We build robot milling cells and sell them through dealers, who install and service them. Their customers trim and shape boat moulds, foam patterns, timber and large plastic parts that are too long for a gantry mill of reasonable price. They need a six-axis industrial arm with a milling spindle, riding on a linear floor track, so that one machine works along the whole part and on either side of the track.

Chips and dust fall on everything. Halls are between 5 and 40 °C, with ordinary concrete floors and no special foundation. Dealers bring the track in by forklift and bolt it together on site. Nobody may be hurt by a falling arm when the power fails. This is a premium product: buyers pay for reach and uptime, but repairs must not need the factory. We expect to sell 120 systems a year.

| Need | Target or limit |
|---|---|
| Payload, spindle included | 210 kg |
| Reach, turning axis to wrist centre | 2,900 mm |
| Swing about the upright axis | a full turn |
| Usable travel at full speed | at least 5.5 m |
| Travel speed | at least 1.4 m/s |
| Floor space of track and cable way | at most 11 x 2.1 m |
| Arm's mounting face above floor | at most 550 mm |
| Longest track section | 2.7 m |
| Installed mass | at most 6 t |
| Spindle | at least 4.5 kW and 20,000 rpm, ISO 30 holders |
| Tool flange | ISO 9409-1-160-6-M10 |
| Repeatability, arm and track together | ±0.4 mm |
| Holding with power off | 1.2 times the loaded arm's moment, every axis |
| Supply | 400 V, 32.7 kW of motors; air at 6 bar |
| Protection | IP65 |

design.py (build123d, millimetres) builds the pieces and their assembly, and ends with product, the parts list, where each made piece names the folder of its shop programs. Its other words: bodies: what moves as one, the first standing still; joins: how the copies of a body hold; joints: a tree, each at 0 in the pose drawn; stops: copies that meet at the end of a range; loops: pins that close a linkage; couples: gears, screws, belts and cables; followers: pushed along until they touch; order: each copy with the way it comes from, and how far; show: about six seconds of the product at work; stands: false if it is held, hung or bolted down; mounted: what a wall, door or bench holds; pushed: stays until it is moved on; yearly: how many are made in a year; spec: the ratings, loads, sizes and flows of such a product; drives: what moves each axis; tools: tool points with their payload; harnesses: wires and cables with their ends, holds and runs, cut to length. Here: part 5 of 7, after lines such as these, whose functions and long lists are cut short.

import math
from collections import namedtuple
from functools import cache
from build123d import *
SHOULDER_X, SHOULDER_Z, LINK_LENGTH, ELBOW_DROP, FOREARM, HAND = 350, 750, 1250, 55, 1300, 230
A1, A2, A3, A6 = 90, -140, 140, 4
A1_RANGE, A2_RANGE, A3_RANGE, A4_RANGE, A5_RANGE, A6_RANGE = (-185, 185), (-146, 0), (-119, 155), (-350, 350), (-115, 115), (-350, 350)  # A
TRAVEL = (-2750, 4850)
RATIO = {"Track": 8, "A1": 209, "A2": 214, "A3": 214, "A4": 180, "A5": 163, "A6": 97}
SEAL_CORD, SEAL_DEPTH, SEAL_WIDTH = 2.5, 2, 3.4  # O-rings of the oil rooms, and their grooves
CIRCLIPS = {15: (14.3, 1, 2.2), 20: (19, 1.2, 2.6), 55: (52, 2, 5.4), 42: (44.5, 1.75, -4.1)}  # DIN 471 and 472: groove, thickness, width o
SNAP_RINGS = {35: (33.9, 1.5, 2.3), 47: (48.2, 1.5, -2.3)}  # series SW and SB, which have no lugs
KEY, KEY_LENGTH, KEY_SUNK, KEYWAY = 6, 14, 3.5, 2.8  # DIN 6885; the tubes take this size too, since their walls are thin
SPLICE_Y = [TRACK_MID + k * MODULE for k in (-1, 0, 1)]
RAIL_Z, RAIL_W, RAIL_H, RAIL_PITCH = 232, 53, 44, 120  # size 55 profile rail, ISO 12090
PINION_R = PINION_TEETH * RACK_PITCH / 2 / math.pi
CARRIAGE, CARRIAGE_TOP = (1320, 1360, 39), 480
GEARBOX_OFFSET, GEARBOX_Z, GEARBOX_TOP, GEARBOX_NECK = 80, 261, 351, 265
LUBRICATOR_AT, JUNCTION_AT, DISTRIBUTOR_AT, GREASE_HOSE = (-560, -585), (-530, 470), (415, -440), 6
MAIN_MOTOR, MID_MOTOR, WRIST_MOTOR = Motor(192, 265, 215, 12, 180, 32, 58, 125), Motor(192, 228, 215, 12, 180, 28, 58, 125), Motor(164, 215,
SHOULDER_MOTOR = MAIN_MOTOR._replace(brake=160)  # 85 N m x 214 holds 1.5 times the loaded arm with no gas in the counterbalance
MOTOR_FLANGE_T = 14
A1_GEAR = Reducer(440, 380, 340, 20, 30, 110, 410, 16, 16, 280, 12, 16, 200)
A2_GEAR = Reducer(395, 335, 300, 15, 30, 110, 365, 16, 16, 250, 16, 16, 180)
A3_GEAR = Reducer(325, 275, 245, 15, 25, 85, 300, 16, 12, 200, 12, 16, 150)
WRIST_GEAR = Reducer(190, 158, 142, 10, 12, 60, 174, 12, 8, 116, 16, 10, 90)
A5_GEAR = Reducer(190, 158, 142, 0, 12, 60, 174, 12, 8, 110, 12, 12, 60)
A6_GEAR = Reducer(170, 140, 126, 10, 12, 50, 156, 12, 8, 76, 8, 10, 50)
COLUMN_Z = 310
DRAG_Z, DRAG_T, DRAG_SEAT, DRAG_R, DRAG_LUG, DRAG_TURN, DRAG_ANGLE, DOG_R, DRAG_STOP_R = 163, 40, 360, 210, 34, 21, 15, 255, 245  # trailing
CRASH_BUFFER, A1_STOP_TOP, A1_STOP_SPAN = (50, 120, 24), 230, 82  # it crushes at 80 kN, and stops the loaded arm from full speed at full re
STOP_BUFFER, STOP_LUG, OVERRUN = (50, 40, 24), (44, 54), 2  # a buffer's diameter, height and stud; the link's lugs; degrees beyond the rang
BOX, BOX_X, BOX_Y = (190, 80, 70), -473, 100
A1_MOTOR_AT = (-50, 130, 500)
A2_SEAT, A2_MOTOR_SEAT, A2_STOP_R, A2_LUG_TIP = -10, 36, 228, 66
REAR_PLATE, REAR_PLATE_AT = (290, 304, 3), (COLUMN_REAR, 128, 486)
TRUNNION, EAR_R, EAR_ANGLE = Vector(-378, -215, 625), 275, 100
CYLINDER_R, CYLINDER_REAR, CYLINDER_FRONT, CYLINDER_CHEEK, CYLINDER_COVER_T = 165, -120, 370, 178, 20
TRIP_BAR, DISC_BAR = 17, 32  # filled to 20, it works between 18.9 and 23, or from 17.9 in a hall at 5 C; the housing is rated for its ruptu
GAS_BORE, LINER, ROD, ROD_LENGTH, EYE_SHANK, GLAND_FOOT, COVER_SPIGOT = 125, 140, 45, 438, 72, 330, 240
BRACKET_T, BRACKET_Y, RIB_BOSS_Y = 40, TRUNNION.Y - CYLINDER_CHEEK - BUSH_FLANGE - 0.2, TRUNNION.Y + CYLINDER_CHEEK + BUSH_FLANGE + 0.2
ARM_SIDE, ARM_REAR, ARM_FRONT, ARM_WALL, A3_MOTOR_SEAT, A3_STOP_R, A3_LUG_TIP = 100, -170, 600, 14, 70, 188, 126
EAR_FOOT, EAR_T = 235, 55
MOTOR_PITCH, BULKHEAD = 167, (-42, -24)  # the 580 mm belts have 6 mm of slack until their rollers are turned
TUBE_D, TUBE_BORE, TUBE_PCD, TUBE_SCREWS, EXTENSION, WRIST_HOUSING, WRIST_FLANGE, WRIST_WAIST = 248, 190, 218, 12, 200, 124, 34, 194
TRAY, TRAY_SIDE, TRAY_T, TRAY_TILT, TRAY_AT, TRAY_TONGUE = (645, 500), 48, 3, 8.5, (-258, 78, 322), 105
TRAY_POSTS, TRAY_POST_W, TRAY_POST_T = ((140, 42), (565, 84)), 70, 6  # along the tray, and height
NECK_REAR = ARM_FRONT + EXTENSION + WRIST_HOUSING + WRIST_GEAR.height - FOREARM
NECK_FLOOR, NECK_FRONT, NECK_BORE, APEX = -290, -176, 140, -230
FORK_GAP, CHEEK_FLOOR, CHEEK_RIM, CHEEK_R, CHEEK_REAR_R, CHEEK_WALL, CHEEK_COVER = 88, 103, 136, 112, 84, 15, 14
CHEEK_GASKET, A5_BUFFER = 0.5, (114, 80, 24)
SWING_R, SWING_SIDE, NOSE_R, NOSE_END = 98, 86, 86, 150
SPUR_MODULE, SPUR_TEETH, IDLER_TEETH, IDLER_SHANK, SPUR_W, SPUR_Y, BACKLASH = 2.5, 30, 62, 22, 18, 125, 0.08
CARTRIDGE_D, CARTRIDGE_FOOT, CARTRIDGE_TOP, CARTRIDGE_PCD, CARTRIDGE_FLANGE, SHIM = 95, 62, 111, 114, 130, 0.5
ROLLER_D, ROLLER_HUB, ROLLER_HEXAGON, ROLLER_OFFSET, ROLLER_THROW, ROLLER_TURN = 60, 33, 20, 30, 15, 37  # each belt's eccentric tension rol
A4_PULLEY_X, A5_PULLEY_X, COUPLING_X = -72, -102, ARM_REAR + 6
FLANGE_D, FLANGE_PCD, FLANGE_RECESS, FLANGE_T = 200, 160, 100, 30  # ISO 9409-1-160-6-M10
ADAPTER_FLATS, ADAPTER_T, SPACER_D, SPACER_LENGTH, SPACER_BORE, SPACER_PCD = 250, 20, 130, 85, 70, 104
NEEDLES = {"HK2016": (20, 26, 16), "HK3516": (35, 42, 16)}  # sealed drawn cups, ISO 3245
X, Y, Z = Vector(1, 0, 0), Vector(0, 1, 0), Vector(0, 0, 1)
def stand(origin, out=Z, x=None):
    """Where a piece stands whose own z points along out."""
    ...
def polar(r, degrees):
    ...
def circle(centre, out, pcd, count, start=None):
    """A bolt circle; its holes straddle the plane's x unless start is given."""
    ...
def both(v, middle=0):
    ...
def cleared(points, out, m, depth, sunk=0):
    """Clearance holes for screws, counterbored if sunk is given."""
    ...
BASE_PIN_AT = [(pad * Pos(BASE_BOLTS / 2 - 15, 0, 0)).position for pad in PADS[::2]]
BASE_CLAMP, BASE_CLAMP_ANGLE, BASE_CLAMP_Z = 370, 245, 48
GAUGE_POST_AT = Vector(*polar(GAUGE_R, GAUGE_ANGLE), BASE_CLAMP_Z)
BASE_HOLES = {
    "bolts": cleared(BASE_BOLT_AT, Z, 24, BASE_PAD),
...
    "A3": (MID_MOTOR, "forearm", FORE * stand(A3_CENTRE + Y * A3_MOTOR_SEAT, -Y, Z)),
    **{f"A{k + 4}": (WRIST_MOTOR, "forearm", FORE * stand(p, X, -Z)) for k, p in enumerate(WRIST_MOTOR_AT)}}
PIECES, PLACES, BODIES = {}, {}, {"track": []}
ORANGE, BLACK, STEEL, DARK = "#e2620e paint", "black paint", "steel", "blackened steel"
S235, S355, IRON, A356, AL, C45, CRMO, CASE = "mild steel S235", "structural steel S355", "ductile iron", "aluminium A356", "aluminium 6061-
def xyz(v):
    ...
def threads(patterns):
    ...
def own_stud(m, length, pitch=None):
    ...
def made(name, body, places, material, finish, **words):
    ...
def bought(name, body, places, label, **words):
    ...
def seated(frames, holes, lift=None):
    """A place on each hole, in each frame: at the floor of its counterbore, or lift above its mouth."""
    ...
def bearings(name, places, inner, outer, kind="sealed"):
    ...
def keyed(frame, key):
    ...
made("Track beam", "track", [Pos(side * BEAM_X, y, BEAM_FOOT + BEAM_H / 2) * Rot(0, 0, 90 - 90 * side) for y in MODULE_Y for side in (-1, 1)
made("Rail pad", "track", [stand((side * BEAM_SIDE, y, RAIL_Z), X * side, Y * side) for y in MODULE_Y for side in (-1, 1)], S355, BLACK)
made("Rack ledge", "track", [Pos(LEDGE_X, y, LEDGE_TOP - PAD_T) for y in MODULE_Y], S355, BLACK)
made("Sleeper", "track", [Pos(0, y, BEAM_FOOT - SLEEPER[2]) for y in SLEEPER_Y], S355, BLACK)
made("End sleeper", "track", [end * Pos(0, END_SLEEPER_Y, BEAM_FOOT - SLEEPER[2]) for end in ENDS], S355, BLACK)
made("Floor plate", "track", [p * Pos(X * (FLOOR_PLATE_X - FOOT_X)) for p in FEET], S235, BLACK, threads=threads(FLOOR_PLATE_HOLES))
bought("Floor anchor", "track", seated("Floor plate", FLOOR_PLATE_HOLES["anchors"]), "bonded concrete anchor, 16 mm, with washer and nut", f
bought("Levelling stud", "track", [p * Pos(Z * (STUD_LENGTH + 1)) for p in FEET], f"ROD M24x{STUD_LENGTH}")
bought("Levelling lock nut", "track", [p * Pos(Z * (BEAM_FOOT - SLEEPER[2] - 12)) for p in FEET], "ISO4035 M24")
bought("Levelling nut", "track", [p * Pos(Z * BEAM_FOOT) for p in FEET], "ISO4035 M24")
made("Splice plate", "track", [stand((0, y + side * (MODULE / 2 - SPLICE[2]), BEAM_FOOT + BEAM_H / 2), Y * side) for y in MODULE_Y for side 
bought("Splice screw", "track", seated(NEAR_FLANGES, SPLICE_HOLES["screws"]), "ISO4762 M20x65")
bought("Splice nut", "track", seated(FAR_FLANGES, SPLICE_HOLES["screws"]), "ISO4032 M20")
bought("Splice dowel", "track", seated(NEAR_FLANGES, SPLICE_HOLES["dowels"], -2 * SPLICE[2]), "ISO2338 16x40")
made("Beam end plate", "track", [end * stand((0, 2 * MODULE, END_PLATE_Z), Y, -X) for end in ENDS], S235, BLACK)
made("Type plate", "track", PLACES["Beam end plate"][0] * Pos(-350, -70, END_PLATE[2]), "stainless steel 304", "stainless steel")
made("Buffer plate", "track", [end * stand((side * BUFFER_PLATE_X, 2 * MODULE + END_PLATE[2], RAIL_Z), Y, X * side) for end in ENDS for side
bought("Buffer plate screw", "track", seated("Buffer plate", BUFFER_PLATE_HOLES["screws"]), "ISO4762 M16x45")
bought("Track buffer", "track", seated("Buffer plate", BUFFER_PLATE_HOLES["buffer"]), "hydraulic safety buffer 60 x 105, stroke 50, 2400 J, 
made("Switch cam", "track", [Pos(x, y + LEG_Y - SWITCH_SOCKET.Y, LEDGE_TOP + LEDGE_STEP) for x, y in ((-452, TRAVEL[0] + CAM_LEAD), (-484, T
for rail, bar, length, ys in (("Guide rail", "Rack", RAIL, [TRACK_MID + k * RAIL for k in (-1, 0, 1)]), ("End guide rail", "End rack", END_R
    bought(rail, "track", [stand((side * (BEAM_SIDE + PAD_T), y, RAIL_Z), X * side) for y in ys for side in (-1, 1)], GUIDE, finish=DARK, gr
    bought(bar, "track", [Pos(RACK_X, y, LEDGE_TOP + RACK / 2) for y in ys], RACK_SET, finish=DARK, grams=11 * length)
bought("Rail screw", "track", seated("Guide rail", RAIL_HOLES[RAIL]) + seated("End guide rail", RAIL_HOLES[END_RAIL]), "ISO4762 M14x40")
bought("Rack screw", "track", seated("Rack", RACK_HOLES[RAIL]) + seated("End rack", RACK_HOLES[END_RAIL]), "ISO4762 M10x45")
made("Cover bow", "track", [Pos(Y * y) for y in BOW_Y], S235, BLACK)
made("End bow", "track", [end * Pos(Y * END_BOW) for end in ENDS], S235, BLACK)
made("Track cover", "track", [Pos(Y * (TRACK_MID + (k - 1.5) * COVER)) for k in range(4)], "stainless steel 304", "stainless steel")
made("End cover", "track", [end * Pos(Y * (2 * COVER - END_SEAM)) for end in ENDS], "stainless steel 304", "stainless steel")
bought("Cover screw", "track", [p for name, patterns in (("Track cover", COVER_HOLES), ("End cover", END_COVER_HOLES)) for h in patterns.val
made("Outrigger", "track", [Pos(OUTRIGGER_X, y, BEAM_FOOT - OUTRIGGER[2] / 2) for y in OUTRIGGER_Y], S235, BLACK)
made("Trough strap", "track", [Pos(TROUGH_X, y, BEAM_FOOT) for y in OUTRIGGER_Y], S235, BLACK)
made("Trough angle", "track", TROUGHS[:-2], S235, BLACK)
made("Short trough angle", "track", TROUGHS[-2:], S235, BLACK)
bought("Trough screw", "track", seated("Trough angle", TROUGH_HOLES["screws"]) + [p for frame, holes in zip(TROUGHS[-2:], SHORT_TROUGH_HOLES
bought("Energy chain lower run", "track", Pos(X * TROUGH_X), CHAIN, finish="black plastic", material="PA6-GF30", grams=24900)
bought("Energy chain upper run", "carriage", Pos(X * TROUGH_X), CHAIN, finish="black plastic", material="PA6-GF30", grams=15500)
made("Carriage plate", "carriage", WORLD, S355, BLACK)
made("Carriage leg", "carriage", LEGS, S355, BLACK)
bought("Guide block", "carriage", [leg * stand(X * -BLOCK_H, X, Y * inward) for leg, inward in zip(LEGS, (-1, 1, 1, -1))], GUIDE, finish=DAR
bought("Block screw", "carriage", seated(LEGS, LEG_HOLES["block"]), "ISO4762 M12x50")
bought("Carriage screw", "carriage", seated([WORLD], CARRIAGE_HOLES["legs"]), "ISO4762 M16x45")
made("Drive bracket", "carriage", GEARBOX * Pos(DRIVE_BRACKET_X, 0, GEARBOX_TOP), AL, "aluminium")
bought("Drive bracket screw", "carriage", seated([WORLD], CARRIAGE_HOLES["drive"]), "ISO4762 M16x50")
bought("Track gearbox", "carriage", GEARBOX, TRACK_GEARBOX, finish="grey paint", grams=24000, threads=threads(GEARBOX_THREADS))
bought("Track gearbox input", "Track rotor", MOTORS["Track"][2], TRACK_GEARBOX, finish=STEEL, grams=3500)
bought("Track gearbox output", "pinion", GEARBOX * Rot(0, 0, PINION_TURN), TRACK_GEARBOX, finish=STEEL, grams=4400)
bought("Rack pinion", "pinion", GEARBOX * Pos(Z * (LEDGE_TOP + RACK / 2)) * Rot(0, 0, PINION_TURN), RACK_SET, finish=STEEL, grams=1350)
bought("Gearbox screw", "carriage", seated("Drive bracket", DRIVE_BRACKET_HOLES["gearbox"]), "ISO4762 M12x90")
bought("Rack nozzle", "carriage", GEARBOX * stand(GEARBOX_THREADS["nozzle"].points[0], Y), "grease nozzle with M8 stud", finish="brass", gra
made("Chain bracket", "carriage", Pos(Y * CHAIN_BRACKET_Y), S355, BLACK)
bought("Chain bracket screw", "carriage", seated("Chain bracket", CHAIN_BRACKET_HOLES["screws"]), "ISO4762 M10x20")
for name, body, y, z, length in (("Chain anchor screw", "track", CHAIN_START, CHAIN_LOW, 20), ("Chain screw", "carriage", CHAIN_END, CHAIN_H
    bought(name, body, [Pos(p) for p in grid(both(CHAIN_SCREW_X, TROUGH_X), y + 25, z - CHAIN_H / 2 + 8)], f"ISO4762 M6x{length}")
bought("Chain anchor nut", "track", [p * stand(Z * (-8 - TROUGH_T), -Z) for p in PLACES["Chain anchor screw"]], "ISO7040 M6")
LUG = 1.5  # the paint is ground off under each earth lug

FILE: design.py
EARTHED = [(PLACES["Sleeper"][0], SLEEPER_HOLES), (WORLD, CARRIAGE_HOLES), (BASE, BASE_HOLES), (COLUMN, COLUMN_HOLES), (FORE, ARM_HOLES)]
bought("Earth screw", ["track", "carriage", "carriage", "column", "column", "forearm"], [p for frame, holes in EARTHED for p in seated([frame], holes["earth"], LUG)], "ISO4762 M8x16")
bought("Limit switch", "carriage", LEGS[1], "triple inductive limit switch 24 V, M12 socket", finish="black plastic", grams=450)
bought("Switch screw", "carriage", seated([LEGS[1]], LEG_HOLES["switch"], 36), "ISO4762 M6x45")
LUBRICATOR, PUMP_AT, JUNCTION = "grease pump 24 V 30 W with 4 l canister", Pos(*LUBRICATOR_AT, CARRIAGE_TOP), Pos(*JUNCTION_AT, CARRIAGE_TOP)
bought("Lubricator pump", "carriage", PUMP_AT, LUBRICATOR, finish="black plastic", grams=6500)
bought("Lubricator canister", "carriage", PUMP_AT, LUBRICATOR, finish="clear", material="PC", grams=3500)
bought("Junction box", "carriage", JUNCTION, "sealed distribution box with three M12 sockets", finish="grey paint", grams=1400)
bought("Grease distributor", "carriage", Pos(*DISTRIBUTOR_AT, CARRIAGE_TOP), "progressive grease distributor with two indicators and feed pipe", finish="zinc steel", grams=1100)
bought("Fitting screw", "carriage", [p for name in FITTINGS for p in seated([WORLD], CARRIAGE_HOLES[name], 8)], "ISO4762 M8x20")

# ---------------------------------------------------------------- base and column
made("Base frame", "carriage", BASE, IRON, ORANGE)
bought("Base washer", "carriage", seated([BASE], BASE_HOLES["bolts"]), "wedge-lock washer pair M24", finish="zinc steel", grams=17)
bought("Base bolt", "carriage", seated([BASE], BASE_HOLES["bolts"], 3.4), "ISO4017 M24x80")
BASE_PINS = [stand(p - Z * CARRIAGE_HOLES["pins"].depth, Z, BASE_PIN_AT[0]) for p in CARRIAGE_HOLES["pins"].points]
bought("Base pin", "carriage", BASE_PINS[0], "ISO2338 20x50")
bought("Base diamond pin", "carriage", BASE_PINS[1], "hardened diamond locating pin 20 x 50", finish=STEEL, grams=100)
made("Drag ring", "drag ring", DRAG_RING, S355, DARK)
made("Drag dog", "drag ring", DRAG_RING * Pos(DOG_R, 0, DRAG_T), S355, DARK)
bought("Crash buffer", "carriage", seated([BASE], BASE_HOLES["buffers"]), "deformation buffer 50 x 120 with polyurethane cap, 80 kN over 80 mm, 6400 J, M16 stud", finish=DARK, grams=640,
       threads=own_stud(16, CRASH_BUFFER[2]))
made("Gauge post", "carriage", BASE * Pos(GAUGE_POST_AT), C45, DARK)
made("Base shroud", "carriage", [BASE, BASE * Rot(0, 0, 180)], "steel DC01", BLACK)
bought("Shroud screw", "carriage", seated("Base shroud", SHROUD_HOLES["screws"], 0.05), "ISO7380 M6x12")
made("Motor connection box", "carriage", BOXES[0], AL, BLACK)
made("Data connection box", "carriage", BOXES[1], AL, BLACK)
BOX_LIDS = [box * Pos(Z * (BOX_BACK - BOX_GASKET + BOX_SQUEEZE - BOX_LID_T)) for box in BOXES]
made("Box lid", "carriage", BOX_LIDS, "stainless steel 304", "stainless steel")
made("Box gasket", "carriage", [lid * Pos(Z * BOX_LID_T) for lid in BOX_LIDS], "rubber EPDM", "black rubber")
bought("Box lid screw", "carriage", seated(BOX_LIDS, BOX_LID_HOLES["screws"]), "ISO7380 M4x12")
for name, lid in zip(("Motor", "Data"), BOX_LIDS):
    bought(f"{name} box grommet", "carriage", lid, f"slit cable entry grommet 118 x 42 for {name.lower()} cables, IP65, snap-in", finish="black rubber", material="rubber EPDM", grams=80)
bought("Box contact washer", "carriage", seated(BOXES, BOX_FOOT_HOLES), "serrated earthing washer DIN 6798 A 6.4", finish="zinc steel", grams=0.4)  # it bites through the coat, and bonds the box to the earthed base
bought("Box screw", "carriage", [p * Pos(Z * 0.7) for p in PLACES["Box contact washer"]], "ISO4762 M6x80")
bought("Motor socket", "carriage", BOXES[0] * Pos(Z * BOX[2]), "heavy-duty modular bulkhead socket size 24B, 36 contacts, 690 V 25 A", finish="grey paint", grams=320)
bought("Socket screw", "carriage", seated(BOXES[:1], MOTOR_BOX_HOLES["socket"], 4), "ISO4762 M4x12")
bought("Round socket", "carriage", seated(BOXES[1:], DATA_BOX_HOLES["sockets"]), "M23 panel socket", finish="nickel", grams=60, threads=own_stud(20, 12, 1.5))
bought("Air bulkhead", "carriage", seated(BOXES[1:], DATA_BOX_HOLES["air"]), "bulkhead hose fitting M16, 16 bar", finish="brass", grams=45, threads=own_stud(16, 16, 1.5))
made("Rotating column", "column", COLUMN, IRON, ORANGE)
made("Striker", "column", COLUMN * stand(STRIKER_AT, -Z), CRMO, DARK)
made("Rear plate", "column", PANEL, S235, BLACK)
bought("Rear plate screw", "column", seated([PANEL], REAR_PLATE_HOLES["screws"]), "ISO7380 M8x16")
bought("Air service unit", "column", PANEL * Pos(Z * REAR_PLATE[2]), "air service unit G3/8, 10 bar, with 24 V pressure switch", finish="#c8c8b8 paint", grams=1600)
bought("Air unit screw", "column", seated([PANEL], REAR_PLATE_HOLES["air unit"], 4), "ISO7380 M6x16")
bought("Air unit nut", "column", [PANEL * stand((p.X, p.Y, 0), -Z) for p in REAR_PLATE_HOLES["air unit"].points], "ISO7040 M6")
made("Resolver board", "column", BOARD_AT, "FR4", "green")
bought("Board standoff", "column", [HOOD_AT * Pos(p.X, p.Y, -REAR_PLATE[2]) for p in BOARD_SCREWS + HOOD_SCREWS], "STANDOFF M3x12")
bought("Board screw", "column", [BOARD_AT * Pos(p) for p in BOARD_SCREWS], "ISO4762 M3x8")
made("Board gasket", "column", HOOD_AT, "foam", "black rubber")
made("Board cover", "column", HOOD_AT, "PA12", BLACK)
bought("Board cover screw", "column", [HOOD_AT * Pos(p) for p in HOOD_SCREWS], "ISO4762 M3x8")
bought("Cable entry grommet", "column", HOOD_AT, "slit seven-way cable entry grommet, snap-in", finish="black rubber", material="rubber EPDM", grams=32)

# ---------------------------------------------------------------- counterbalance
made("Trunnion bracket", "column", COLUMN * stand((TRUNNION.X, BRACKET_Y, TRUNNION.Z), -Y), S355, ORANGE)
bought("Trunnion bracket screw", "column", seated("Trunnion bracket", BRACKET_HOLES["screws"]), "ISO4762 M20x70")
BRACKET_PINS = [COLUMN * stand(p + Y * COLUMN_HOLES["bracket pins"].depth, -Y) for p in COLUMN_HOLES["bracket pins"].points]
bought("Trunnion bracket pin", "column", BRACKET_PINS[0], "ISO2338 12x40")
bought("Bracket diamond pin", "column", BRACKET_PINS[1], "hardened diamond locating pin 12 x 40", finish=STEEL, grams=30)
made("Counterbalance housing", "cylinder", CYLINDER, A356, BLACK)
made("Trunnion pin", "cylinder", [CYLINDER * stand(out * CYLINDER_CHEEK, out) for out in (X, -X)], CRMO, STEEL)
bought("Trunnion screw, thread lock", "cylinder", seated("Trunnion pin", TRUNNION_PIN_HOLES["screw"]), "ISO4762 M8x90")
made("Counterbalance cover", "cylinder", CYLINDER * Pos(Z * CYLINDER_REAR), AL, "aluminium")
bought("Cylinder cover screw", "cylinder", seated("Counterbalance cover", CYLINDER_COVER_HOLES["screws"]), "ISO4762 M10x30")
bought("Gas valve", "cylinder", seated("Counterbalance cover", CYLINDER_COVER_HOLES["valve"]), f"nitrogen filling valve M12 with rupture disc, {DISC_BAR} bar", finish="brass", grams=30, threads=own_stud(12, 14))
bought("Breather filter", "cylinder", seated("Counterbalance cover", CYLINDER_COVER_HOLES["filter"]), "sintered bronze breather filter M12", finish="bronze", grams=12, threads=own_stud(12, 10))
bought("Gas coupling", "cylinder", seated([CYLINDER], CYLINDER_HOLES["switch"]), "self-sealing gauge coupling M12 x 1.5 with check valve, 400 bar", finish="zinc steel", grams=35,
       threads=own_stud(12, 10, 1.5) + threads(GAS_COUPLING_THREADS))
bought("Gas pressure switch", "cylinder", seated("Gas coupling", GAS_COUPLING_THREADS["switch"]), f"pressure switch 24 V with display, 0 to 40 bar, set to {TRIP_BAR}, sealed M12 x 1.5 stud, M12 socket",
       finish="stainless steel", grams=200, threads=own_stud(12, 10, 1.5))
bought("End plate washer", "cylinder", seated("Counterbalance cover", CYLINDER_COVER_HOLES["end plate"]), "ISO7089 M8")  # the breather draws air through their gap
made("Counterbalance end plate", "cylinder", CYLINDER * stand(Z * (CYLINDER_REAR - CYLINDER_COVER_T - 1.6), -Z), S235, BLACK)
bought("End plate screw", "cylinder", seated("Counterbalance end plate", END_CAP_HOLES["screws"]), "ISO7380 M8x20")
made("Cylinder liner", "cylinder", CYLINDER, S355, STEEL)
made("Rod gland", "cylinder", CYLINDER, IRON, STEEL)
bought("Gland screw", "cylinder", seated([CYLINDER], GLAND_HOLES["screws"]), "ISO4762 M8x25")
made("Piston", "piston rod", PISTON_AT, IRON, STEEL)
made("Piston rod", "piston rod", PISTON_AT, CRMO, "chrome")
bought("Piston screw, thread lock", "piston rod", PISTON_AT * stand(Z * PISTON.start, -Z), "ISO4762 M16x70")
bought("Eye stud, thread lock", "piston rod", PISTON_AT * Pos(Z * (ROD_LENGTH + 30)), "ROD M20x60")
made("Rod eye", "piston rod", PISTON_AT * stand((EYE_W / 2, 0, ROD_LENGTH + EYE_SHANK), -X, Z), C45, DARK)
made("Pivot bush", ["column", "column", "piston rod"], [COLUMN * stand((TRUNNION.X, RIB_BOSS_Y, TRUNNION.Z), -Y), COLUMN * stand((TRUNNION.X, BRACKET_Y, TRUNNION.Z), Y), PLACES["Rod eye"][0] * Pos(Z * EYE_W)],
     "phosphor bronze", "bronze")
GAS_CORD = 3.5
for name, body, frame, (root, z0, z1) in (("Cover seal", "cylinder", PLACES["Counterbalance cover"][0], CYLINDER_COVER.grooves[0]), ("Liner seal", "cylinder", PLACES["Counterbalance cover"][0], CYLINDER_COVER.grooves[1]),
                                          ("Gland seal", "cylinder", CYLINDER, GLAND.grooves[0])):
    bought(name, body, frame * Pos(Z * (z0 + z1) / 2), f"ORING {root:g}x{GAS_CORD}", material="rubber NBR")
bought("Rod spigot seal", "piston rod", PISTON_AT * Pos(Z * sum(PISTON_ROD.grooves[0][1:]) / 2), f"ORING {PISTON_ROD.grooves[0][0]}x{SEAL_CORD}", material="rubber NBR")
LIP, BAND = {"finish": "black rubber", "material": "rubber NBR"}, {"finish": "brown plastic", "material": "PTFE", "flexible": True}
bought("Piston seal", "piston rod", PISTON_AT * Pos(Z * PISTON.grooves[2][1]), "piston U-ring 125 x 110 x 9.6", grams=22, **LIP)

bought("Rod seal", "cylinder", CYLINDER * stand(Z * GLAND.inner_grooves[2][2], -Z), "rod U-ring 45 x 53 x 5.9", grams=3, **LIP)
bought("Rod wiper", "cylinder", CYLINDER * Pos(Z * GLAND.inner_grooves[3][1]), "rod wiper ring 45 x 53 x 4.6", grams=2.5, **LIP)
bought("Piston guide band", "piston rod", [PISTON_AT * Pos(Z * (z + 0.1)) for _, z, _ in PISTON.grooves[:2]], "bronze-filled PTFE guide strip 10 x 1.5, for bore 125", grams=18, **BAND)
bought("Rod guide band", "cylinder", [CYLINDER * Pos(Z * (z + 0.1)) for _, z, _ in GLAND.inner_grooves[:2]], "bronze-filled PTFE guide strip 10 x 1.5, for rod 45", grams=7, **BAND)

# ---------------------------------------------------------------- link arm, forearm, wrist
made("Link arm", "link arm", LINK, IRON, ORANGE)
made("Eye pin", "link arm", LINK * Pos(EAR + Z * (EAR_FOOT + EAR_T)), CRMO, DARK)
bought("Eye pin screw", "link arm", seated("Eye pin", EYE_PIN_HOLES["screws"]), "ISO4762 M8x25")
bought("Grease nipple", ["cylinder", "cylinder", "link arm"], seated("Trunnion pin", TRUNNION_PIN_HOLES["nipple"]) + seated("Eye pin", EYE_PIN_HOLES["nipple"]), "grease nipple M12",
       finish="zinc steel", grams=14, threads=own_stud(12, 12))
bought("Stop buffer", ["column"] * 2 + ["forearm"] * 2, [p for frame, holes in ((COLUMN, COLUMN_HOLES), (FORE, ARM_HOLES)) for p in seated([frame], holes["buffers"])],
       "polyurethane stop buffer 50 x 40 on a steel plate, M16 stud", finish="black rubber", grams=180, threads=own_stud(16, STOP_BUFFER[2]))
made("Arm housing", "forearm", FORE, A356, ORANGE)
made("Belt cover gasket", "forearm", FORE * HATCH_PLANE.location, "card", "dark grey")  # gasket paper
made("Belt cover", "forearm", FORE * HATCH_PLANE.offset(CHEEK_GASKET).location, "steel DC01", ORANGE)
bought("Belt cover screw", "forearm", seated("Belt cover", BELT_COVER_HOLES["screws"]), "ISO7380 M4x12")
made("Arm extension", "forearm", SHAFTS * Pos(Z * ARM_FRONT), A356, ORANGE)
bought("Extension screw", "forearm", seated("Arm extension", EXTENSION_HOLES["screws"]), "ISO4762 M10x210")
made("Wrist housing", "forearm", SHAFTS * Pos(Z * (ARM_FRONT + EXTENSION)), A356, ORANGE)
bought("Wrist screw", "forearm", seated("Wrist housing", WRIST_TUBE_HOLES["screws"]), "ISO4762 M10x45")
made("Wrist fork", "fork", WRIST, A356, ORANGE)
made("Cheek gasket", "fork", [WRIST * stand(out * CHEEK_RIM, out) for out in (Y, -Y)], "card", "dark grey")  # oil-proof gasket paper
made("Cheek cover", "fork", [p * Pos(Z * CHEEK_GASKET) for p in PLACES["Cheek gasket"]], AL, ORANGE)
bought("Cheek screw", "fork", seated("Cheek cover", CHEEK_COVER_HOLES["screws"]), "ISO4762 M5x20")
A5_GAUGE_AT, CHEEK_NOSE_AT = seated([WRIST], FORK_HOLES["A5 gauge"], CHEEK_GASKET + CHEEK_COVER)
bought("Cheek nose screw", "fork", CHEEK_NOSE_AT, "ISO7380 M8x25")
made("Neck clamp ring", "fork", WRIST * stand(X * NECK_FLOOR, X), S355, STEEL)
bought("Neck shaft seal", "fork", WRIST * stand(X * (NECK_REAR + 6), X), "radial lip seal 35 x 52 x 7", grams=9, **LIP)
made("Neck cover", "fork", WRIST * stand(X * NECK_FRONT, X), AL, ORANGE)
bought("Neck screw", "fork", seated("Neck cover", NECK_COVER_HOLES["screws"]), "ISO7380 M5x12")
bought("Neck seal", "fork", PLACES["Neck cover"][0] * Pos(Z * sum(NECK_COVER.grooves[0][1:]) / 2), f"ORING {NECK_COVER.grooves[0][0]:g}x1.8", material="rubber NBR")
bought("A5 buffer", "fork", PLACES["Neck cover"][0] * Pos(Z * 4), "polyurethane buffer ring 108 x 80 x 24", finish="black rubber", material="TPU", grams=120)
made("Swing housing", "swing", WRIST, A356, ORANGE)
bought("Swing seal", "swing", WRIST * stand(-Y * SWING_SIDE, Y), "radial lip seal 95 x 120 x 8", grams=40, **LIP)
made("Tool flange", "flange", TOOL * Pos(Z * -FLANGE_T), CRMO, DARK)

# ---------------------------------------------------------------- motors and reducers
MOTOR_DATA = {MAIN_MOTOR: (5.0, 36, 43, 27000), SHOULDER_MOTOR: (5.0, 36, 85, 29000), MID_MOTOR: (4.4, 27, 32, 22000), WRIST_MOTOR: (2.8, 12, 14, 12000)}  # kW, stall and brake torque, grams
for axis, (motor, body, place) in MOTORS.items():
    kw, torque, brake, grams = MOTOR_DATA[motor]
    label = f"{axis} AC servo motor 400 V {kw} kW {torque} N m 3000 rpm with resolver and 24 V holding brake {brake} N m"
    for part, on, share, finish in (("stator", body, 0.62, BLACK), ("rotor", f"{axis} rotor", 0.27, STEEL), ("brake", body, 0.1, DARK), ("resolver", body, 0.01, "copper")):
        bought(f"{axis} motor {part}", on, place * Rot(0, 0, 90 * (motor is WRIST_MOTOR and part == "rotor")), label, finish=finish, grams=round(share * grams))
    bought(f"{axis} motor screw", body, seated([place], cleared(circle(Z * -MOTOR_FLANGE_T, Z, motor.pcd, 4), -Z, motor.screw, 0)), f"ISO4762 M{motor.screw}x{35 if motor.screw == 12 else 30}")

# For each: size, rated torque, grams, body and place of case, output and input, and the length of the case's screws.
A5_CASE = WRIST * stand(Y * (CHEEK_FLOOR + A5_GEAR.flange_t), -Y)
REDUCERS = {
    "A1": (A1_GEAR, 3136, 80000, ("column", COLUMN * stand(Z * COLUMN_Z, -Z)), ("carriage", BASE * stand(Z * COLUMN_Z, -Z)), ("A1 rotor", MOTORS["A1"][2] * Pos(Z * (A1_MOTOR_AT[2] - COLUMN_Z))), 55),
    "A2": (A2_GEAR, 7000, 85000, ("column", COLUMN * stand(SHOULDER + Y * A2_SEAT, -Y)), ("link arm", LINK * Pos(Z * -A2_SEAT)), ("A2 rotor", MOTORS["A2"][2] * Pos(Z * (A2_MOTOR_SEAT - A2_SEAT))), 55),
    "A3": (A3_GEAR, 4900, 48000, ("forearm", FORE * stand(A3_CENTRE - Y * ARM_SIDE, -Y)), ("link arm", LINK * Pos(ELBOW + Z * ARM_SIDE)), ("A3 rotor", MOTORS["A3"][2] * Pos(Z * (A3_MOTOR_SEAT + ARM_SIDE))), 45),
    "A4": (WRIST_GEAR, 1300, 10500, ("forearm", SHAFTS * Pos(Z * A4_REDUCER_X)), ("fork", SHAFTS * Pos(Z * A4_REDUCER_X)), ("A4 shaft", SHAFTS * Pos(Z * A4_REDUCER_X)), 30),
    "A5": (A5_GEAR, 1300, 9500, ("fork", A5_CASE), ("swing", A5_CASE), ("A5 input", A5_CASE), 25),
    "A6": (A6_GEAR, 700, 7500, ("swing", WRIST * stand(X * NOSE_END, X)), ("flange", TOOL * Pos(Z * (NOSE_END - HAND))), ("A6 input", WRIST * stand(X * NOSE_END, X)), 30)}
INPUT_GRAMS = {"A1": 2100, "A2": 800, "A3": 2200, "A4": 1400, "A5": 330, "A6": 1300}
for axis, (gear, torque, grams, case, output, inlet, length) in REDUCERS.items():
    label = f"{axis} cycloidal reducer {RATIO[axis]}:1, {torque} N m, with angular-contact main bearing and lip seals"
    bought(f"{axis} reducer case", *case, label, finish=ORANGE, grams=round((0.4 if gear.spigot else 0.25) * grams), threads=threads(oil_ports(gear)))
    bought(f"{axis} reducer output", *output, label, finish=DARK, grams=round((0.6 if gear.spigot else 0.75) * grams) - INPUT_GRAMS[axis], threads=threads(output_holes(gear)))
    bought(f"{axis} reducer input", *inlet, label, finish=STEEL, grams=INPUT_GRAMS[axis])
    bought(f"{axis} case screw", case[0], seated([case[1]], case_holes(gear)), f"ISO4762 M{gear.screw}x{length} 10.9")
    bought(f"{axis} case seal", case[0], case[1] * Pos(Z * seal_z(gear)), f"ORING {gear.body - 2 * SEAL_DEPTH}x{SEAL_CORD}", material="rubber NBR")
bought("A1 output screw", "carriage", seated([BASE], BASE_HOLES["reducer"]), "ISO4762 M16x55 10.9")
bought("A2 output screw", "link arm", seated([LINK], LINK_HOLES["A2"]), "ISO4762 M16x55 10.9")
bought("A3 output screw", "link arm", seated([LINK], LINK_HOLES["A3"]), "ISO4762 M16x55 10.9")
bought("A4 output screw", "fork", seated("Neck clamp ring", CLAMP_RING_HOLES["screws"]), "ISO4762 M10x45 10.9")
bought("A5 output screw", "swing", seated([A5_CASE], output_holes(A5_GEAR)["output"]), "ISO4762 M12x70 10.9")
bought("A6 output screw", "flange", seated("Tool flange", TOOL_FLANGE_HOLES["reducer"]), "ISO4762 M10x25 12.9")
OIL_PLUGS = [(body, p) for gear, _, _, (body, frame), *_ in REDUCERS.values() for port in oil_ports(gear).values() for p in seated([frame], port)]
bought("Oil plug", *map(list, zip(*OIL_PLUGS)), "magnetic oil plug M12 with seal", finish="zinc steel", grams=16, threads=own_stud(12, 10))
bought("Wrist oil plug", ["fork"] * 3 + ["swing"], [p for holes in (FORK_HOLES["cheek plugs"], FORK_HOLES["oil plugs"], SWING_HOLES["oil plugs"]) for p in seated([WRIST], holes, -0.5)],
       "taper plug M10 x 1 with sealing coat", finish="zinc steel", grams=5, threads=own_stud(10, 10, 1))
# The pins find their notches at A1 0, A2 -90, A3 90, and A4, A5 and A6 0.
GAUGES = {"Gauge cartridge": 24, "A5 gauge cartridge": 63, "A6 gauge cartridge": 78}
for name, bodies, places in (
        ("Gauge cartridge", ["column", "column", "forearm", "fork"], [*seated([COLUMN], COLUMN_HOLES["gauges"], 0.5), *seated([FORE], ARM_HOLES["gauge"], 0.5), *seated([WRIST], FORK_HOLES["A4 gauge"], 9)]),
        ("A5 gauge cartridge", "fork", A5_GAUGE_AT), ("A6 gauge cartridge", "swing", seated([WRIST], SWING_HOLES["gauge"]))):
    bought(name, bodies, places, f"zeroing gauge cartridge M8 with sprung pin and cap, reach {GAUGES[name]}", finish="zinc steel", grams=25, threads=own_stud(8, 22))

# ---------------------------------------------------------------- wrist drive line
made("A4 drive shaft", "A4 shaft", SHAFTS, S355, STEEL)
made("A5 drive shaft", "A5 shaft", SHAFTS, S355, STEEL)
made("A6 drive shaft", "A6 rotor", SHAFTS, "bearing steel 100Cr6", STEEL)
for size, body, xs, grams in (("HK2016", "A5 shaft", NEEDLE_X, 16), ("HK3516", "A4 shaft", [A4_REDUCER_X - 16], 32)):
    bought(f"Needle bearing {size}", body, [SHAFTS * Pos(Z * x) for x in xs], "sealed drawn-cup needle roller bearing {}, {} x {} x {}".format(size, *NEEDLES[size]), finish=STEEL, grams=grams)
made("Shaft coupling", "A6 rotor", SHAFTS, C45, STEEL)
bought("Coupling set screw", "A6 rotor", seated([SHAFTS], COUPLING_HOLES["set screw"], 0.5), "ISO4026 M6x8")
made("A4 shaft pulley", "A4 shaft", SHAFTS * Pos(Z * A4_PULLEY_X), AL, "aluminium")
made("A5 shaft pulley", "A5 shaft", SHAFTS * Pos(Z * A5_PULLEY_X), AL, "aluminium")
made("Motor pulley", ["A4 rotor", "A5 rotor"], [SHAFTS * Pos(Y * p.Z) for p in WRIST_MOTOR_AT[:2]], AL, "aluminium")
bought("Timing belt", "forearm", [SHAFTS * Pos(0, p.Z / 2, x + 0.5) * Rot(0, 0, 90) for p, x in zip(WRIST_MOTOR_AT, (A4_PULLEY_X, A5_PULLEY_X))], "toothed belt 25 AT10 / 580",
       finish="black rubber", material="TPU", grams=90)
ROLLER = "eccentric belt tension roller 60 x 26 with flanges and hexagon, on sealed ball bearings"
ROLLERS = [FORE * stand(p + X * (x - A4_PULLEY_X), -X, screw - p) for p, screw, x in zip(ROLLER_AT, ROLLER_SCREW_AT, (A4_PULLEY_X, A5_PULLEY_X))]
bought("Tension roller hub", "forearm", ROLLERS, ROLLER, finish=STEEL, grams=330)
bought("Tension roller", ["A4 roller", "A5 roller"], ROLLERS, ROLLER, finish="aluminium", grams=170)
made("Roller spacer", "forearm", FORE * stand(ROLLER_SCREW_AT[1], -X), AL, "aluminium")
made("Roller sleeve", "forearm", ROLLERS[0] * Pos(ROLLER_THROW, 0, ROLLER_HUB + ROLLER_HEXAGON - SLEEVE_SOCKET[1]), C45, DARK)
bought("Roller bolt", "forearm", seated([FORE], ARM_HOLES["rollers"], A4_PULLEY_X - A5_PULLEY_X + ROLLER_HUB + ROLLER_HEXAGON), "ISO4017 M8x100")
CROSS = [WRIST * stand(p, out) for p, out in CARTRIDGE_AT]
IDLERS = [WRIST * stand(X * APEX / 2, out) for out in (Y, -Y)]
PINIONS = WRIST * stand(X * APEX, -X)
made("A5 bevel pinion", "A5 shaft", PINIONS, CASE, STEEL)
bought("Shaft seal", "A5 shaft", PINIONS * stand(Z * PINION_SEAL_Z, -Z), "radial lip seal 18 x 28 x 7", grams=4, **LIP)
made("A6 bevel pinion", "A6 rotor", PINIONS, CASE, STEEL)
made("Hand bevel pinion", "A6 input", WRIST * stand((0, 0, 0), X), CASE, STEEL)
made("A5 bevel shaft", "A5 cross shaft", CROSS[0], CASE, STEEL)
made("A6 bevel shaft", ["A6 cross shaft", "A6 centre shaft"], CROSS[1:], CASE, STEEL)
made("Bearing cartridge", "fork", CROSS, C45, STEEL)
made("Cartridge shim", "fork", [p * Pos(Z * CHEEK_FLOOR) for p in CROSS], "stainless steel 304", "stainless steel")

bought("Cartridge seal", "fork", [p * Pos(Z * sum(CARTRIDGE.grooves[0][1:]) / 2) for p in CROSS], f"ORING {CARTRIDGE.grooves[0][0]}x{SEAL_CORD}", material="rubber NBR")
bought("Cartridge screw", "fork", seated(CROSS, CARTRIDGE_HOLES["screws"]), "ISO4762 M6x20")
CROSS_BODIES = ["A5 cross shaft", "A6 cross shaft", "A6 centre shaft"]
made("Transfer gear", [*CROSS_BODIES, "A5 input"], [*CROSS, WRIST * stand((0, 0, 0), Y)], CASE, STEEL)
made("Idler gear", ["A5 idler", "A6 idler"], [p * Rot(0, 0, 180 / IDLER_TEETH) for p in IDLERS], CASE, STEEL)
made("Idler pin", "fork", IDLERS, CRMO, STEEL)
bought("Parallel key", ["A4 shaft", "A4 shaft", "A5 shaft", "A6 rotor", *CROSS_BODIES, "A5 input", "A6 input"],
       [*(keyed(SHAFTS, key) for key in (*A4_KEYS, A5_KEY, A6_KEY)), *(keyed(p, SPUR_KEY) for p in CROSS), keyed(A5_CASE, A5_INPUT_KEY), keyed(PLACES["Hand bevel pinion"][0], HAND_KEY)],
       "parallel key DIN 6885 A 6 x 6 x 14", finish=STEEL, grams=4)
bearings("61911", SHAFTS * Pos(Z * BULKHEAD[0]), "A4 shaft", "forearm")
bearings("61807", SHAFTS * Pos(Z * A5_BEARING_X), "A5 shaft", "A4 shaft")
bearings("61907", [p * Pos(Z * BULKHEAD[0]) for p in PLACES["Motor pulley"]], ["A4 rotor", "A5 rotor"], "forearm")
# The neck's oil reaches its two lip seals through these two.
bearings("61907 neck", SHAFTS * Pos(Z * (FOREARM + NECK_FLOOR - 10)), "A5 shaft", "fork", "open")
bearings("61904", PINIONS * Pos(Z * A6_PINION.outer[0][1]), "A6 rotor", "A5 shaft", "open")
bearings("61802", PINIONS * Pos(Z * (A5_TAIL - 5)), "A6 rotor", "A5 shaft")
bearings("6005", [p * Pos(Z * z) for p in CROSS for z in (CARTRIDGE_FOOT, CARTRIDGE_TOP - 12)], [body for body in CROSS_BODIES for _ in range(2)], "fork")
bearings("6004", [p * Pos(Z * IDLER_SEAT[0]) for p in IDLERS], "fork", ["A5 idler", "A6 idler"])
bearings("61819", CROSS[2] * Pos(Z * SUPPORT_Y), "fork", "swing")
bearings("6207", WRIST * stand(X * A6_BEARING_X, X), "A6 input", "swing")  # the reducer's own bearings take the pinion's thrust
made("Bearing retainer", "forearm", FORE * stand(X * BULKHEAD[0], -X, RETAINER_WAY), S355, STEEL)
bought("Retainer screw", "forearm", seated("Bearing retainer", RETAINER_HOLES["screws"]), "ISO7380 M6x16")
for d, bodies, places in (
        (55, "A4 shaft", SHAFTS * stand(Z * BULKHEAD[0], -Z)), (15, "A6 rotor", PINIONS * Pos(Z * A5_TAIL)),
        (20, [*CROSS_BODIES, "A5 input", "fork", "fork"], [*(p * Pos(Z * SPUR_TOP) for p in PLACES["Transfer gear"]), *(p * Pos(Z * IDLER_SEAT[1]) for p in IDLERS)]),
        (42, ["A5 idler", "A6 idler"], [p * stand(Z * IDLER_SEAT[0], -Z) for p in IDLERS])):
    bought(f"Circlip {d}", bodies, places, f"circlip DIN {471 if CIRCLIPS[d][2] > 0 else 472} {d} x {CIRCLIPS[d][1]}", finish=DARK, material="spring steel", flexible=True)
BEHIND_A5_BEARING = SHAFTS * stand(Z * A5_BEARING_X, -Z)
for d, series, body, places in ((35, "SW", "A5 shaft", [BEHIND_A5_BEARING, PINIONS * Pos(Z * A5_PINION.grooves[0][1])]), (47, "SB", "A4 shaft", BEHIND_A5_BEARING)):
    bought(f"Circlip {d}", body, places, f"circlip without lugs {series} {d} x {SNAP_RINGS[d][1]}", finish=DARK, material="spring steel", flexible=True)

# ---------------------------------------------------------------- spindle, tray and clamps
made("Tool adapter", "flange", TOOL, AL, BLACK)
made("Centring ring", "flange", TOOL, C45, STEEL)
bought("Adapter screw", "flange", seated([TOOL], ADAPTER_HOLES["screws"]), "ISO4762 M10x25")
bought("Flange pin", "flange", seated("Tool flange", TOOL_FLANGE_HOLES["pin"], -10), "ISO2338 10x20")
made("Spindle spacer", "flange", TOOL * Pos(Z * ADAPTER_T), AL, BLACK)
made("Spindle plate", "flange", TOOL * Pos(Z * (ADAPTER_T + SPACER_LENGTH)), AL, BLACK)
bought("Spacer screw", "flange", seated("Spindle plate", SPINDLE_PLATE_HOLES["spacer"]), "ISO4762 M12x120")
ROUND_PIN, FAR_PIN = (p - Z * 10 for p in SPINDLE_PLATE_HOLES["spindle pins"].points)
bought("Spindle pin", "flange", PLACES["Spindle plate"][0] * Pos(ROUND_PIN), "ISO2338 8x20")
bought("Mount diamond pin", "flange", [*(TOOL * Pos(SPACER_PCD / 2, 0, ADAPTER_T + z - 10) for z in (0, SPACER_LENGTH)), PLACES["Spindle plate"][0] * stand(FAR_PIN, Z, Y)], "hardened diamond locating pin 8 x 20",
       finish=STEEL, grams=7)
SPINDLE_UNIT = "milling spindle motor 400 V 5.5 kW 24000 rpm, ISO 30, pneumatic drawbar, with shaft fan, thermistor, and sensors for drawbar and standstill"
bought("Spindle housing", "flange", SPINDLE, SPINDLE_UNIT, finish="#c4c6c0 paint", grams=21000, threads=threads(SPINDLE_THREADS))
bought("Spindle rotor", "spindle rotor", SPINDLE, SPINDLE_UNIT, finish=STEEL, grams=5000)
bought("Spindle screw", "flange", seated("Spindle plate", SPINDLE_PLATE_HOLES["spindle"]), "ISO4762 M10x45")
made("Rear tray post", "forearm", FORE * TRAY_FEET[0] * Rot(0, 0, -90), S235, BLACK)
made("Front tray post", "forearm", FORE * TRAY_FEET[1] * Rot(0, 0, -90), S235, BLACK)
bought("Post screw", "forearm", seated([FORE], ARM_HOLES["tray"], TRAY_POST_T), "ISO7380 M8x20")
made("Elbow tray", "forearm", TRAY_PLACE, "aluminium 5052-H32", BLACK)
bought("Tray screw", "forearm", seated([TRAY_PLACE], TRAY_HOLES["posts"]) + seated([TRAY_PLACE], TRAY_HOLES["valves"]), "ISO7380 M6x12")
VALVES = TRAY_PLACE * Pos(*VALVES_AT)
bought("Valve block", "forearm", VALVES, "pneumatic valve terminal, four 24 V solenoid valves", finish="black plastic", grams=900, threads=threads(VALVE_THREADS))


def clamps(frame, holes, *ways):
    """A clamp on each hole, its bore along the way given."""
    outs = holes.out if isinstance(holes.out, list) else [holes.out] * len(ways)
    return [frame * stand(p, out, way) for p, out, way in zip(holes.points, outs, ways)]


def heading(degrees):
    return Vector(*polar(1, degrees))


ARM_CLAMPS, TRAY_CLAMPS = clamps(FORE, ARM_HOLES["clamps"], heading(110), -X - Z), clamps(TRAY_PLACE, TRAY_HOLES["clamps"], -Y, -Y)
CLAMP = {"finish": "black plastic", "threads": own_stud(12, 18)}
bought("Trunk clamp", [*["column"] * 3, "link arm", "link arm", "forearm"],
       [*clamps(COLUMN, COLUMN_HOLES["deck clamps"], *(heading(a - 90) for a in DECK_CLAMP_ANGLES)), *clamps(LINK, LINK_HOLES["clamps"], X, heading(-30)), ARM_CLAMPS[0]],
       "hinged conduit clamp 52 mm, M12 stud", grams=130, **CLAMP)
bought("Loop clamp", ["carriage", "column"], [*clamps(BASE, BASE_HOLES["clamp"], heading(BASE_CLAMP_ANGLE + 90)), *clamps(COLUMN, COLUMN_HOLES["under clamp"], heading(UNDER_CLAMP_ANGLE - 90))],
       "hinged cable clamp 38 mm, M12 stud", grams=100, **CLAMP)
bought("Dress clamp", "flange", clamps(PLACES["Spindle plate"][0], SPINDLE_PLATE_HOLES["clamp"], Z), "hinged conduit clamp 31 mm, M12 stud", grams=90, **CLAMP)
bought("Spring holder", "forearm", TRAY_CLAMPS[0], "hinged conduit clamp 31 mm with spring seat, M12 stud", grams=95, **CLAMP)
bought("Lead clamp", "forearm", ARM_CLAMPS[1], "hinged cable clamp 28 mm, M12 stud", grams=70, **CLAMP)
bought("Conduit guide", "forearm", TRAY_CLAMPS[1], "sliding conduit guide ring with spring seat, M12 stud", grams=120, **CLAMP)
bought("Clamp nut", "forearm", [p * stand(Z * -TRAY_T, -Z) for p in TRAY_CLAMPS], "ISO7040 M12")
bought("Conduit return spring", "forearm", TRAY_PLACE, "compression spring, wire 4, outside 68, 40 turns, free length 1750", finish=DARK, material="spring steel", flexible=True)


# ================================================================ joints, drives and joins
def every(name, *numbers):
    return [f"{name}-{n}" for n in numbers or range(1, len(PLACES[name]) + 1)]


def spot(frame, p=(0, 0, 0)):
    return xyz((frame * Pos(p)).position)


def toward(frame, way=Z):
    return [round(c, 9) for c in (frame * Pos(way)).position - frame.position]


def hinge(name, on, moves, frame, limits=None, pose=0, axis=Z):
    return {"name": name, "type": "hinge", "on": on, "moves": moves, "at": spot(frame), "axis": toward(frame, axis), **({"range": [v - pose for v in limits]} if limits else {})}


JOINTS = [
    {"name": "Track", "type": "slide", "on": "track", "moves": "carriage", "at": [0, 0, RAIL_Z], "axis": [0, 1, 0], "range": TRAVEL},
    hinge("A1", "carriage", "column", BASE * Pos(Z * (COLUMN_Z - 70)), A1_RANGE, A1),
    hinge("A2", "column", "link arm", LINK * Pos(Z * 80), A2_RANGE, A2, -Z),
    hinge("A3", "link arm", "forearm", LINK * Pos(ELBOW + Z * 155), A3_RANGE, A3, -Z),
    hinge("A4", "forearm", "fork", SHAFTS * Pos(Z * (A4_REDUCER_X + 40)), A4_RANGE),
    hinge("A5", "fork", "swing", WRIST, A5_RANGE, axis=Y),
    hinge("A6", "swing", "flange", TOOL * Pos(Z * -45), A6_RANGE, A6),
    hinge("Spindle", "flange", "spindle rotor", SPINDLE),
    hinge("trailing stop", "carriage", "drag ring", DRAG_RING, both(DRAG_TURN)),
    hinge("trunnion", "column", "cylinder", CYLINDER, axis=X),
    {"name": "gas stroke", "type": "slide", "on": "cylinder", "moves": "piston rod", "at": spot(PISTON_AT), "axis": toward(CYLINDER)},
    hinge("pinion", "carriage", "pinion", GEARBOX * Pos(Z * GEARBOX_Z)),
    *(hinge(f"{axis} rotor", body, f"{axis} rotor", place) for axis, (_, body, place) in MOTORS.items() if axis != "A6"),
    hinge("A4 shaft", "forearm", "A4 shaft", SHAFTS),
    *(hinge(f"{axis} roller", "forearm", f"{axis} roller", place) for axis, place in zip(("A4", "A5"), ROLLERS)),
    # The two inner shafts have bearings in both forearm and fork, and are listed on the fork
    *(hinge(name, "fork", name, SHAFTS * Pos(Z * APEX_X)) for name in ("A5 shaft", "A6 rotor")),
    *(hinge(name, "fork", name, WRIST * Pos(x, y, 0), axis=Y) for y, names in ((SPUR_Y, ("A5 cross shaft", "A5 idler", "A5 input")), (-SPUR_Y, ("A6 cross shaft", "A6 idler", "A6 centre shaft")))
      for x, name in zip((APEX, APEX / 2, 0), names)),
    hinge("A6 input", "swing", "A6 input", WRIST * Pos(X * NOSE_END), axis=X)]


def geared(follows, drive, ratio, wheel, driver, **words):
    return {"follows": follows, "drive": drive, "ratio": ratio, "between": [wheel, driver], **words}


COUPLES = [
    geared("pinion", "Track", -math.degrees(1 / PINION_R), "Rack pinion-1", "Rack-1", unit=True),
    geared("Track rotor", "pinion", RATIO["Track"], "Track gearbox input-1", "Track gearbox output-1", unit=True),
    *(geared(REDUCERS[axis][5][0], axis, RATIO[axis], f"{axis} reducer input-1", f"{axis} reducer {'case' if axis == 'A1' else 'output'}-1", unit=True) for axis in REDUCERS),
    *({"follows": f"A{n + 3} rotor", "drive": f"A{n + 3} shaft", "between": [f"Motor pulley-{n}", f"A{n + 3} shaft pulley-1"], "belt": f"Timing belt-{n}"} for n in (1, 2)),
    *({"follows": f"A{n + 3} roller", "drive": f"A{n + 3} shaft", "between": [f"Tension roller-{n}", f"A{n + 3} shaft pulley-1"], "belt": f"Timing belt-{n}"} for n in (1, 2)),
    geared("A5 idler", "A5 input", -SPUR_TEETH / IDLER_TEETH, "Idler gear-1", "Transfer gear-4"),
    geared("A5 cross shaft", "A5 idler", -IDLER_TEETH / SPUR_TEETH, "Transfer gear-1", "Idler gear-1"),
    geared("A5 shaft", "A5 cross shaft", 1, "A5 bevel pinion-1", "A5 bevel shaft-1"),
    geared("A6 centre shaft", "A6 input", 1, "A6 bevel shaft-2", "Hand bevel pinion-1"),  # a differential: A5's own angle adds to it
    geared("A6 idler", "A6 centre shaft", -SPUR_TEETH / IDLER_TEETH, "Idler gear-2", "Transfer gear-3"),
    geared("A6 cross shaft", "A6 idler", -IDLER_TEETH / SPUR_TEETH, "Transfer gear-2", "Idler gear-2"),
    geared("A6 rotor", "A6 cross shaft", -1, "A6 bevel pinion-1", "A6 bevel shaft-1")]

# Rated: the lesser of stall torque x ratio x 0.85 and the reducer's rating. Peak: the reducer's or the motor's limit.
# At full reach A2 carries up to 12.0 kN m, of which the counterbalance takes 6.3; folded back, it holds 5.7 against the gas. The 210 kg of payload include the spindle.
# The A6 motor turns with A5 as well as with A4
RATINGS = {"Track": (4300, 9300, 1600), "A1": (3100, 7800, 86), "A2": (6500, 17500, 84), "A3": (4900, 12250, 84), "A4": (1300, 2800, 100), "A5": (1300, 2800, 110), "A6": (700, 1600, 184)}
DRIVES = [*({"joint": axis, "by": [f"{axis} motor stator-1", f"{axis} motor rotor-1"], "rated": rated, "peak": peak, "speed": speed, "brake": True, **({"with": "A4"} if axis in ("A5", "A6") else {})}
            for axis, (rated, peak, speed) in RATINGS.items()),
          {"joint": "Spindle", "by": ["Spindle housing-1", "Spindle rotor-1"], "rated": 2.2, "peak": 5, "speed": 144000}]


def in_module(name, k):
    """The numbers of the copies that are welded into track module k."""
    return [n + 1 for n, p in enumerate(PLACES[name]) if sum(p.position.Y > y - 1 for y in SPLICE_Y) == k]


def module_welds(k):
    left, right = every("Track beam", 2 * k + 1, 2 * k + 2)
    return [(f"Rail pad-{2 * k + 1}", left), (f"Rail pad-{2 * k + 2}", right), (f"Rack ledge-{k + 1}", left),
            *((f"{name}-{n}", beam) for name in ("Sleeper", "End sleeper", "Cover bow", "End bow", "Splice plate") for n in in_module(name, k) for beam in (left, right)),
            *((f"Beam end plate-{n}", f"Splice plate-{2 * k + n}") for n in in_module("Beam end plate", k)),
            *((f"Switch cam-{n}", f"Rack ledge-{k + 1}") for n in in_module("Switch cam", k)),
            *((f"Outrigger-{n}", other) for n in in_module("Outrigger", k) for other in (left, f"Trough strap-{n}"))]


BEVEL_SHAFTS = ["A5 bevel shaft-1", *every("A6 bevel shaft")]
BEARING_SEATS = {  # shaft and housing of each copy, where the ring is pressed
    "61911": [("A4 drive shaft-1", "Arm housing-1")], "61807": [("A5 drive shaft-1", None)],
    "61907": [("Motor pulley-1", None), ("Motor pulley-2", None)], "61907 neck": [("A5 bevel pinion-1", "Wrist fork-1")],
    "61904": [("A6 bevel pinion-1", "A5 bevel pinion-1")], "61802": [("A6 bevel pinion-1", None)],
    "6005": [(shaft, None) for shaft in BEVEL_SHAFTS for _ in range(2)], "6004": [(None, gear) for gear in every("Idler gear")],
    "61819": [(None, "Swing housing-1")], "6207": [("Hand bevel pinion-1", "Swing housing-1")]}
PRESSED = [
    *((f"Bearing {size} {ring} ring-{n + 1}", seat) for size, seats in BEARING_SEATS.items() for n, pair in enumerate(seats) for ring, seat in zip(("inner", "outer"), pair) if seat),
    *zip(every("Transfer gear"), BEVEL_SHAFTS), ("Shaft coupling-1", "A6 motor rotor-1"),
    *((needles, "A5 drive shaft-1") for needles in every("Needle bearing HK2016")), ("Needle bearing HK3516-1", "A4 reducer input-1"),
    ("A4 shaft pulley-1", "A4 drive shaft-1"), ("A5 shaft pulley-1", "A5 drive shaft-1"), ("Rack pinion-1", "Track gearbox output-1"),
    *zip(every("Motor pulley"), ["A4 motor rotor-1", "A5 motor rotor-1"]), ("Centring ring-1", "Tool adapter-1"), ("Shaft seal-1", "A5 bevel pinion-1"),
    *zip(every("Pivot bush"), ["Rotating column-1", "Trunnion bracket-1", "Rod eye-1"]), *zip(every("Mount diamond pin"), ["Tool adapter-1", "Spindle spacer-1", "Spindle plate-1"]), ("Spindle pin-1", "Spindle plate-1"),
    ("Striker-1", "Rotating column-1"), ("Gauge post-1", "Base frame-1"), ("Neck shaft seal-1", "Wrist fork-1"), ("Swing seal-1", "Swing housing-1"),
    *zip(every("Splice dowel"), every("Splice plate", 2, 2, 4, 4, 6, 6)),
    *((pin, seat) for name, seat in (("Idler pin", "Wrist fork-1"), ("Base pin", "Carriage plate-1"), ("Base diamond pin", "Carriage plate-1"),
                                     ("Trunnion bracket pin", "Rotating column-1"), ("Bracket diamond pin", "Rotating column-1"), ("Flange pin", "Tool flange-1"), ("Board standoff", "Rear plate-1")) for pin in every(name))]
GLUED = [("Type plate-1", "Beam end plate-1"), ("A5 buffer-1", "Neck cover-1"), ("Board gasket-1", "Rear plate-1")]
JOINS = [*([a, b, "weld"] for k in range(4) for a, b in module_welds(k)), ["Drag dog-1", "Drag ring-1", "weld"],  # MAG welds
         *([a, b, "press"] for a, b in PRESSED), *([a, b, "glue"] for a, b in GLUED), ["Conduit return spring-1", "Spring holder-1", "clamp"], ["Circlip 55-1", "A4 drive shaft-1", "snap"]]


# ================================================================ order of assembly
# Screws and studs without a lock nut or lock washer go in with medium thread lock, which also seals the threads that open into an oil room or under the board's cover.
# The faces of the wrist reducers' outputs get a flange sealant.
# The reducers' screws carry torque by friction: grade 10.9 is tightened to 36 (M8), 71 (M10), 123 (M12) and 300 N m (M16), and the 12.9 of A6's output to 83.
def put(name, *numbers, way=Z, travel=80, frame=None, singly=False):
    """Steps for these copies, each coming from way in its own frame, or in the frame given."""
    steps = {}
    for copy in every(name, *numbers):
        direction = toward(frame or PLACES[name][int(copy.rpartition("-")[2]) - 1], way)
        steps.setdefault(copy if singly else tuple(round(c, 3) for c in direction), {"put": [], "from": direction, "travel": travel})["put"].append(copy)
    return list(steps.values())


def together(names, frame, way, travel):
    return [{"put": [name if name[-1].isdigit() else f"{name}-1" for name in names], "from": toward(frame, way), "travel": travel}]


def group(name, steps, frame, way, travel):
    return [{"group": name, "steps": steps}, {"put": [f"@{name}"], "from": toward(frame, way), "travel": travel}]


def put_motor(axis):
    """The A4 and A5 motors bring their pulley and its floating bearing into the slack belt, and the A6 motor its coupling."""
    frame, n = MOTORS[axis][2], {"A4": 1, "A5": 2}.get(axis)
    steps = together([f"{axis} motor {part}" for part in ("stator", "rotor", "brake", "resolver")], frame, -Z, 560 if axis == "A1" else 330)
    if MOTORS[axis][0] is WRIST_MOTOR:
        steps = group(f"{axis} motor unit", steps + (put("Motor pulley", n) + put_bearing("61907", n, Z) if n else put("Shaft coupling")), frame, -Z, 330)
    return steps + put(f"{axis} motor screw", travel=300)


def put_reducer(axis, way=Z, travel=260, more=()):
    frame = REDUCERS[axis][3][1]
    unit = together([f"{axis} reducer {part}" for part in ("case", "output", "input")], frame, way, travel)
    seal = put(f"{axis} case seal", way=-way, travel=220)
    return group(f"{axis} gear unit", [*unit, *seal, *more], frame, way, travel) + put(f"{axis} case screw", travel=150)


def put_bearing(size, n, way, travel=200):
    return together([f"Bearing {size} {ring} ring-{n}" for ring in ("inner", "outer")], PLACES[f"Bearing {size} inner ring"][n - 1], way, travel)


def lead_in(copy, frame, *moves):
    """A step for what comes in round a corner; the moves lead from its place outward."""
    return [{"put": [copy], "path": [toward(frame, move) for move in moves]}]


def wind(name):
    return [{"put": [copy], "in_place": "wound"} for copy in every(name)]


def put_key_inside(n, way):
    return lead_in(f"Parallel key-{n}", SHAFTS, X * (KEY_SUNK + 1), way * 200)


def put_roller(n):
    """It comes in through the bore of the A6 motor."""
    path = [toward(FORE, move) for move in (X * -12, Y * 20 + Z * 75 * (-1) ** n, X * -200)]
    roller = {"put": [f"Tension roller hub-{n}", f"Tension roller-{n}"], "path": path}
    steps = [roller, {"put": ["Roller sleeve-1"], "path": path}] if n == 1 else [{"put": ["Roller spacer-1"], "path": path}, roller]
    return steps + put("Roller bolt", n, travel=220)


def track_module(k):
    def own(name, way):
        return put(name, *in_module(name, k), way=way, travel=150) if in_module(name, k) else []
    return group(f"track module {k + 1}", [
        *own("Sleeper", Z), *own("End sleeper", Z), *own("Outrigger", Z), *own("Track beam", Z), *own("Splice plate", Z), *own("Rack ledge", -X), *own("Switch cam", -X), *own("Rail pad", Z), *own("Beam end plate", Z), *own("Trough strap", Z),
        *own("Cover bow", Z), *own("End bow", Z), *own("Levelling nut", X), *own("Levelling stud", -Z), *own("Levelling lock nut", -Z), *own("Floor plate", -Z)], WORLD, Y, 500)


def put_gear(n):
    return [*put("Parallel key", n + 4), *put("Transfer gear", n), *put("Circlip 20", n)]
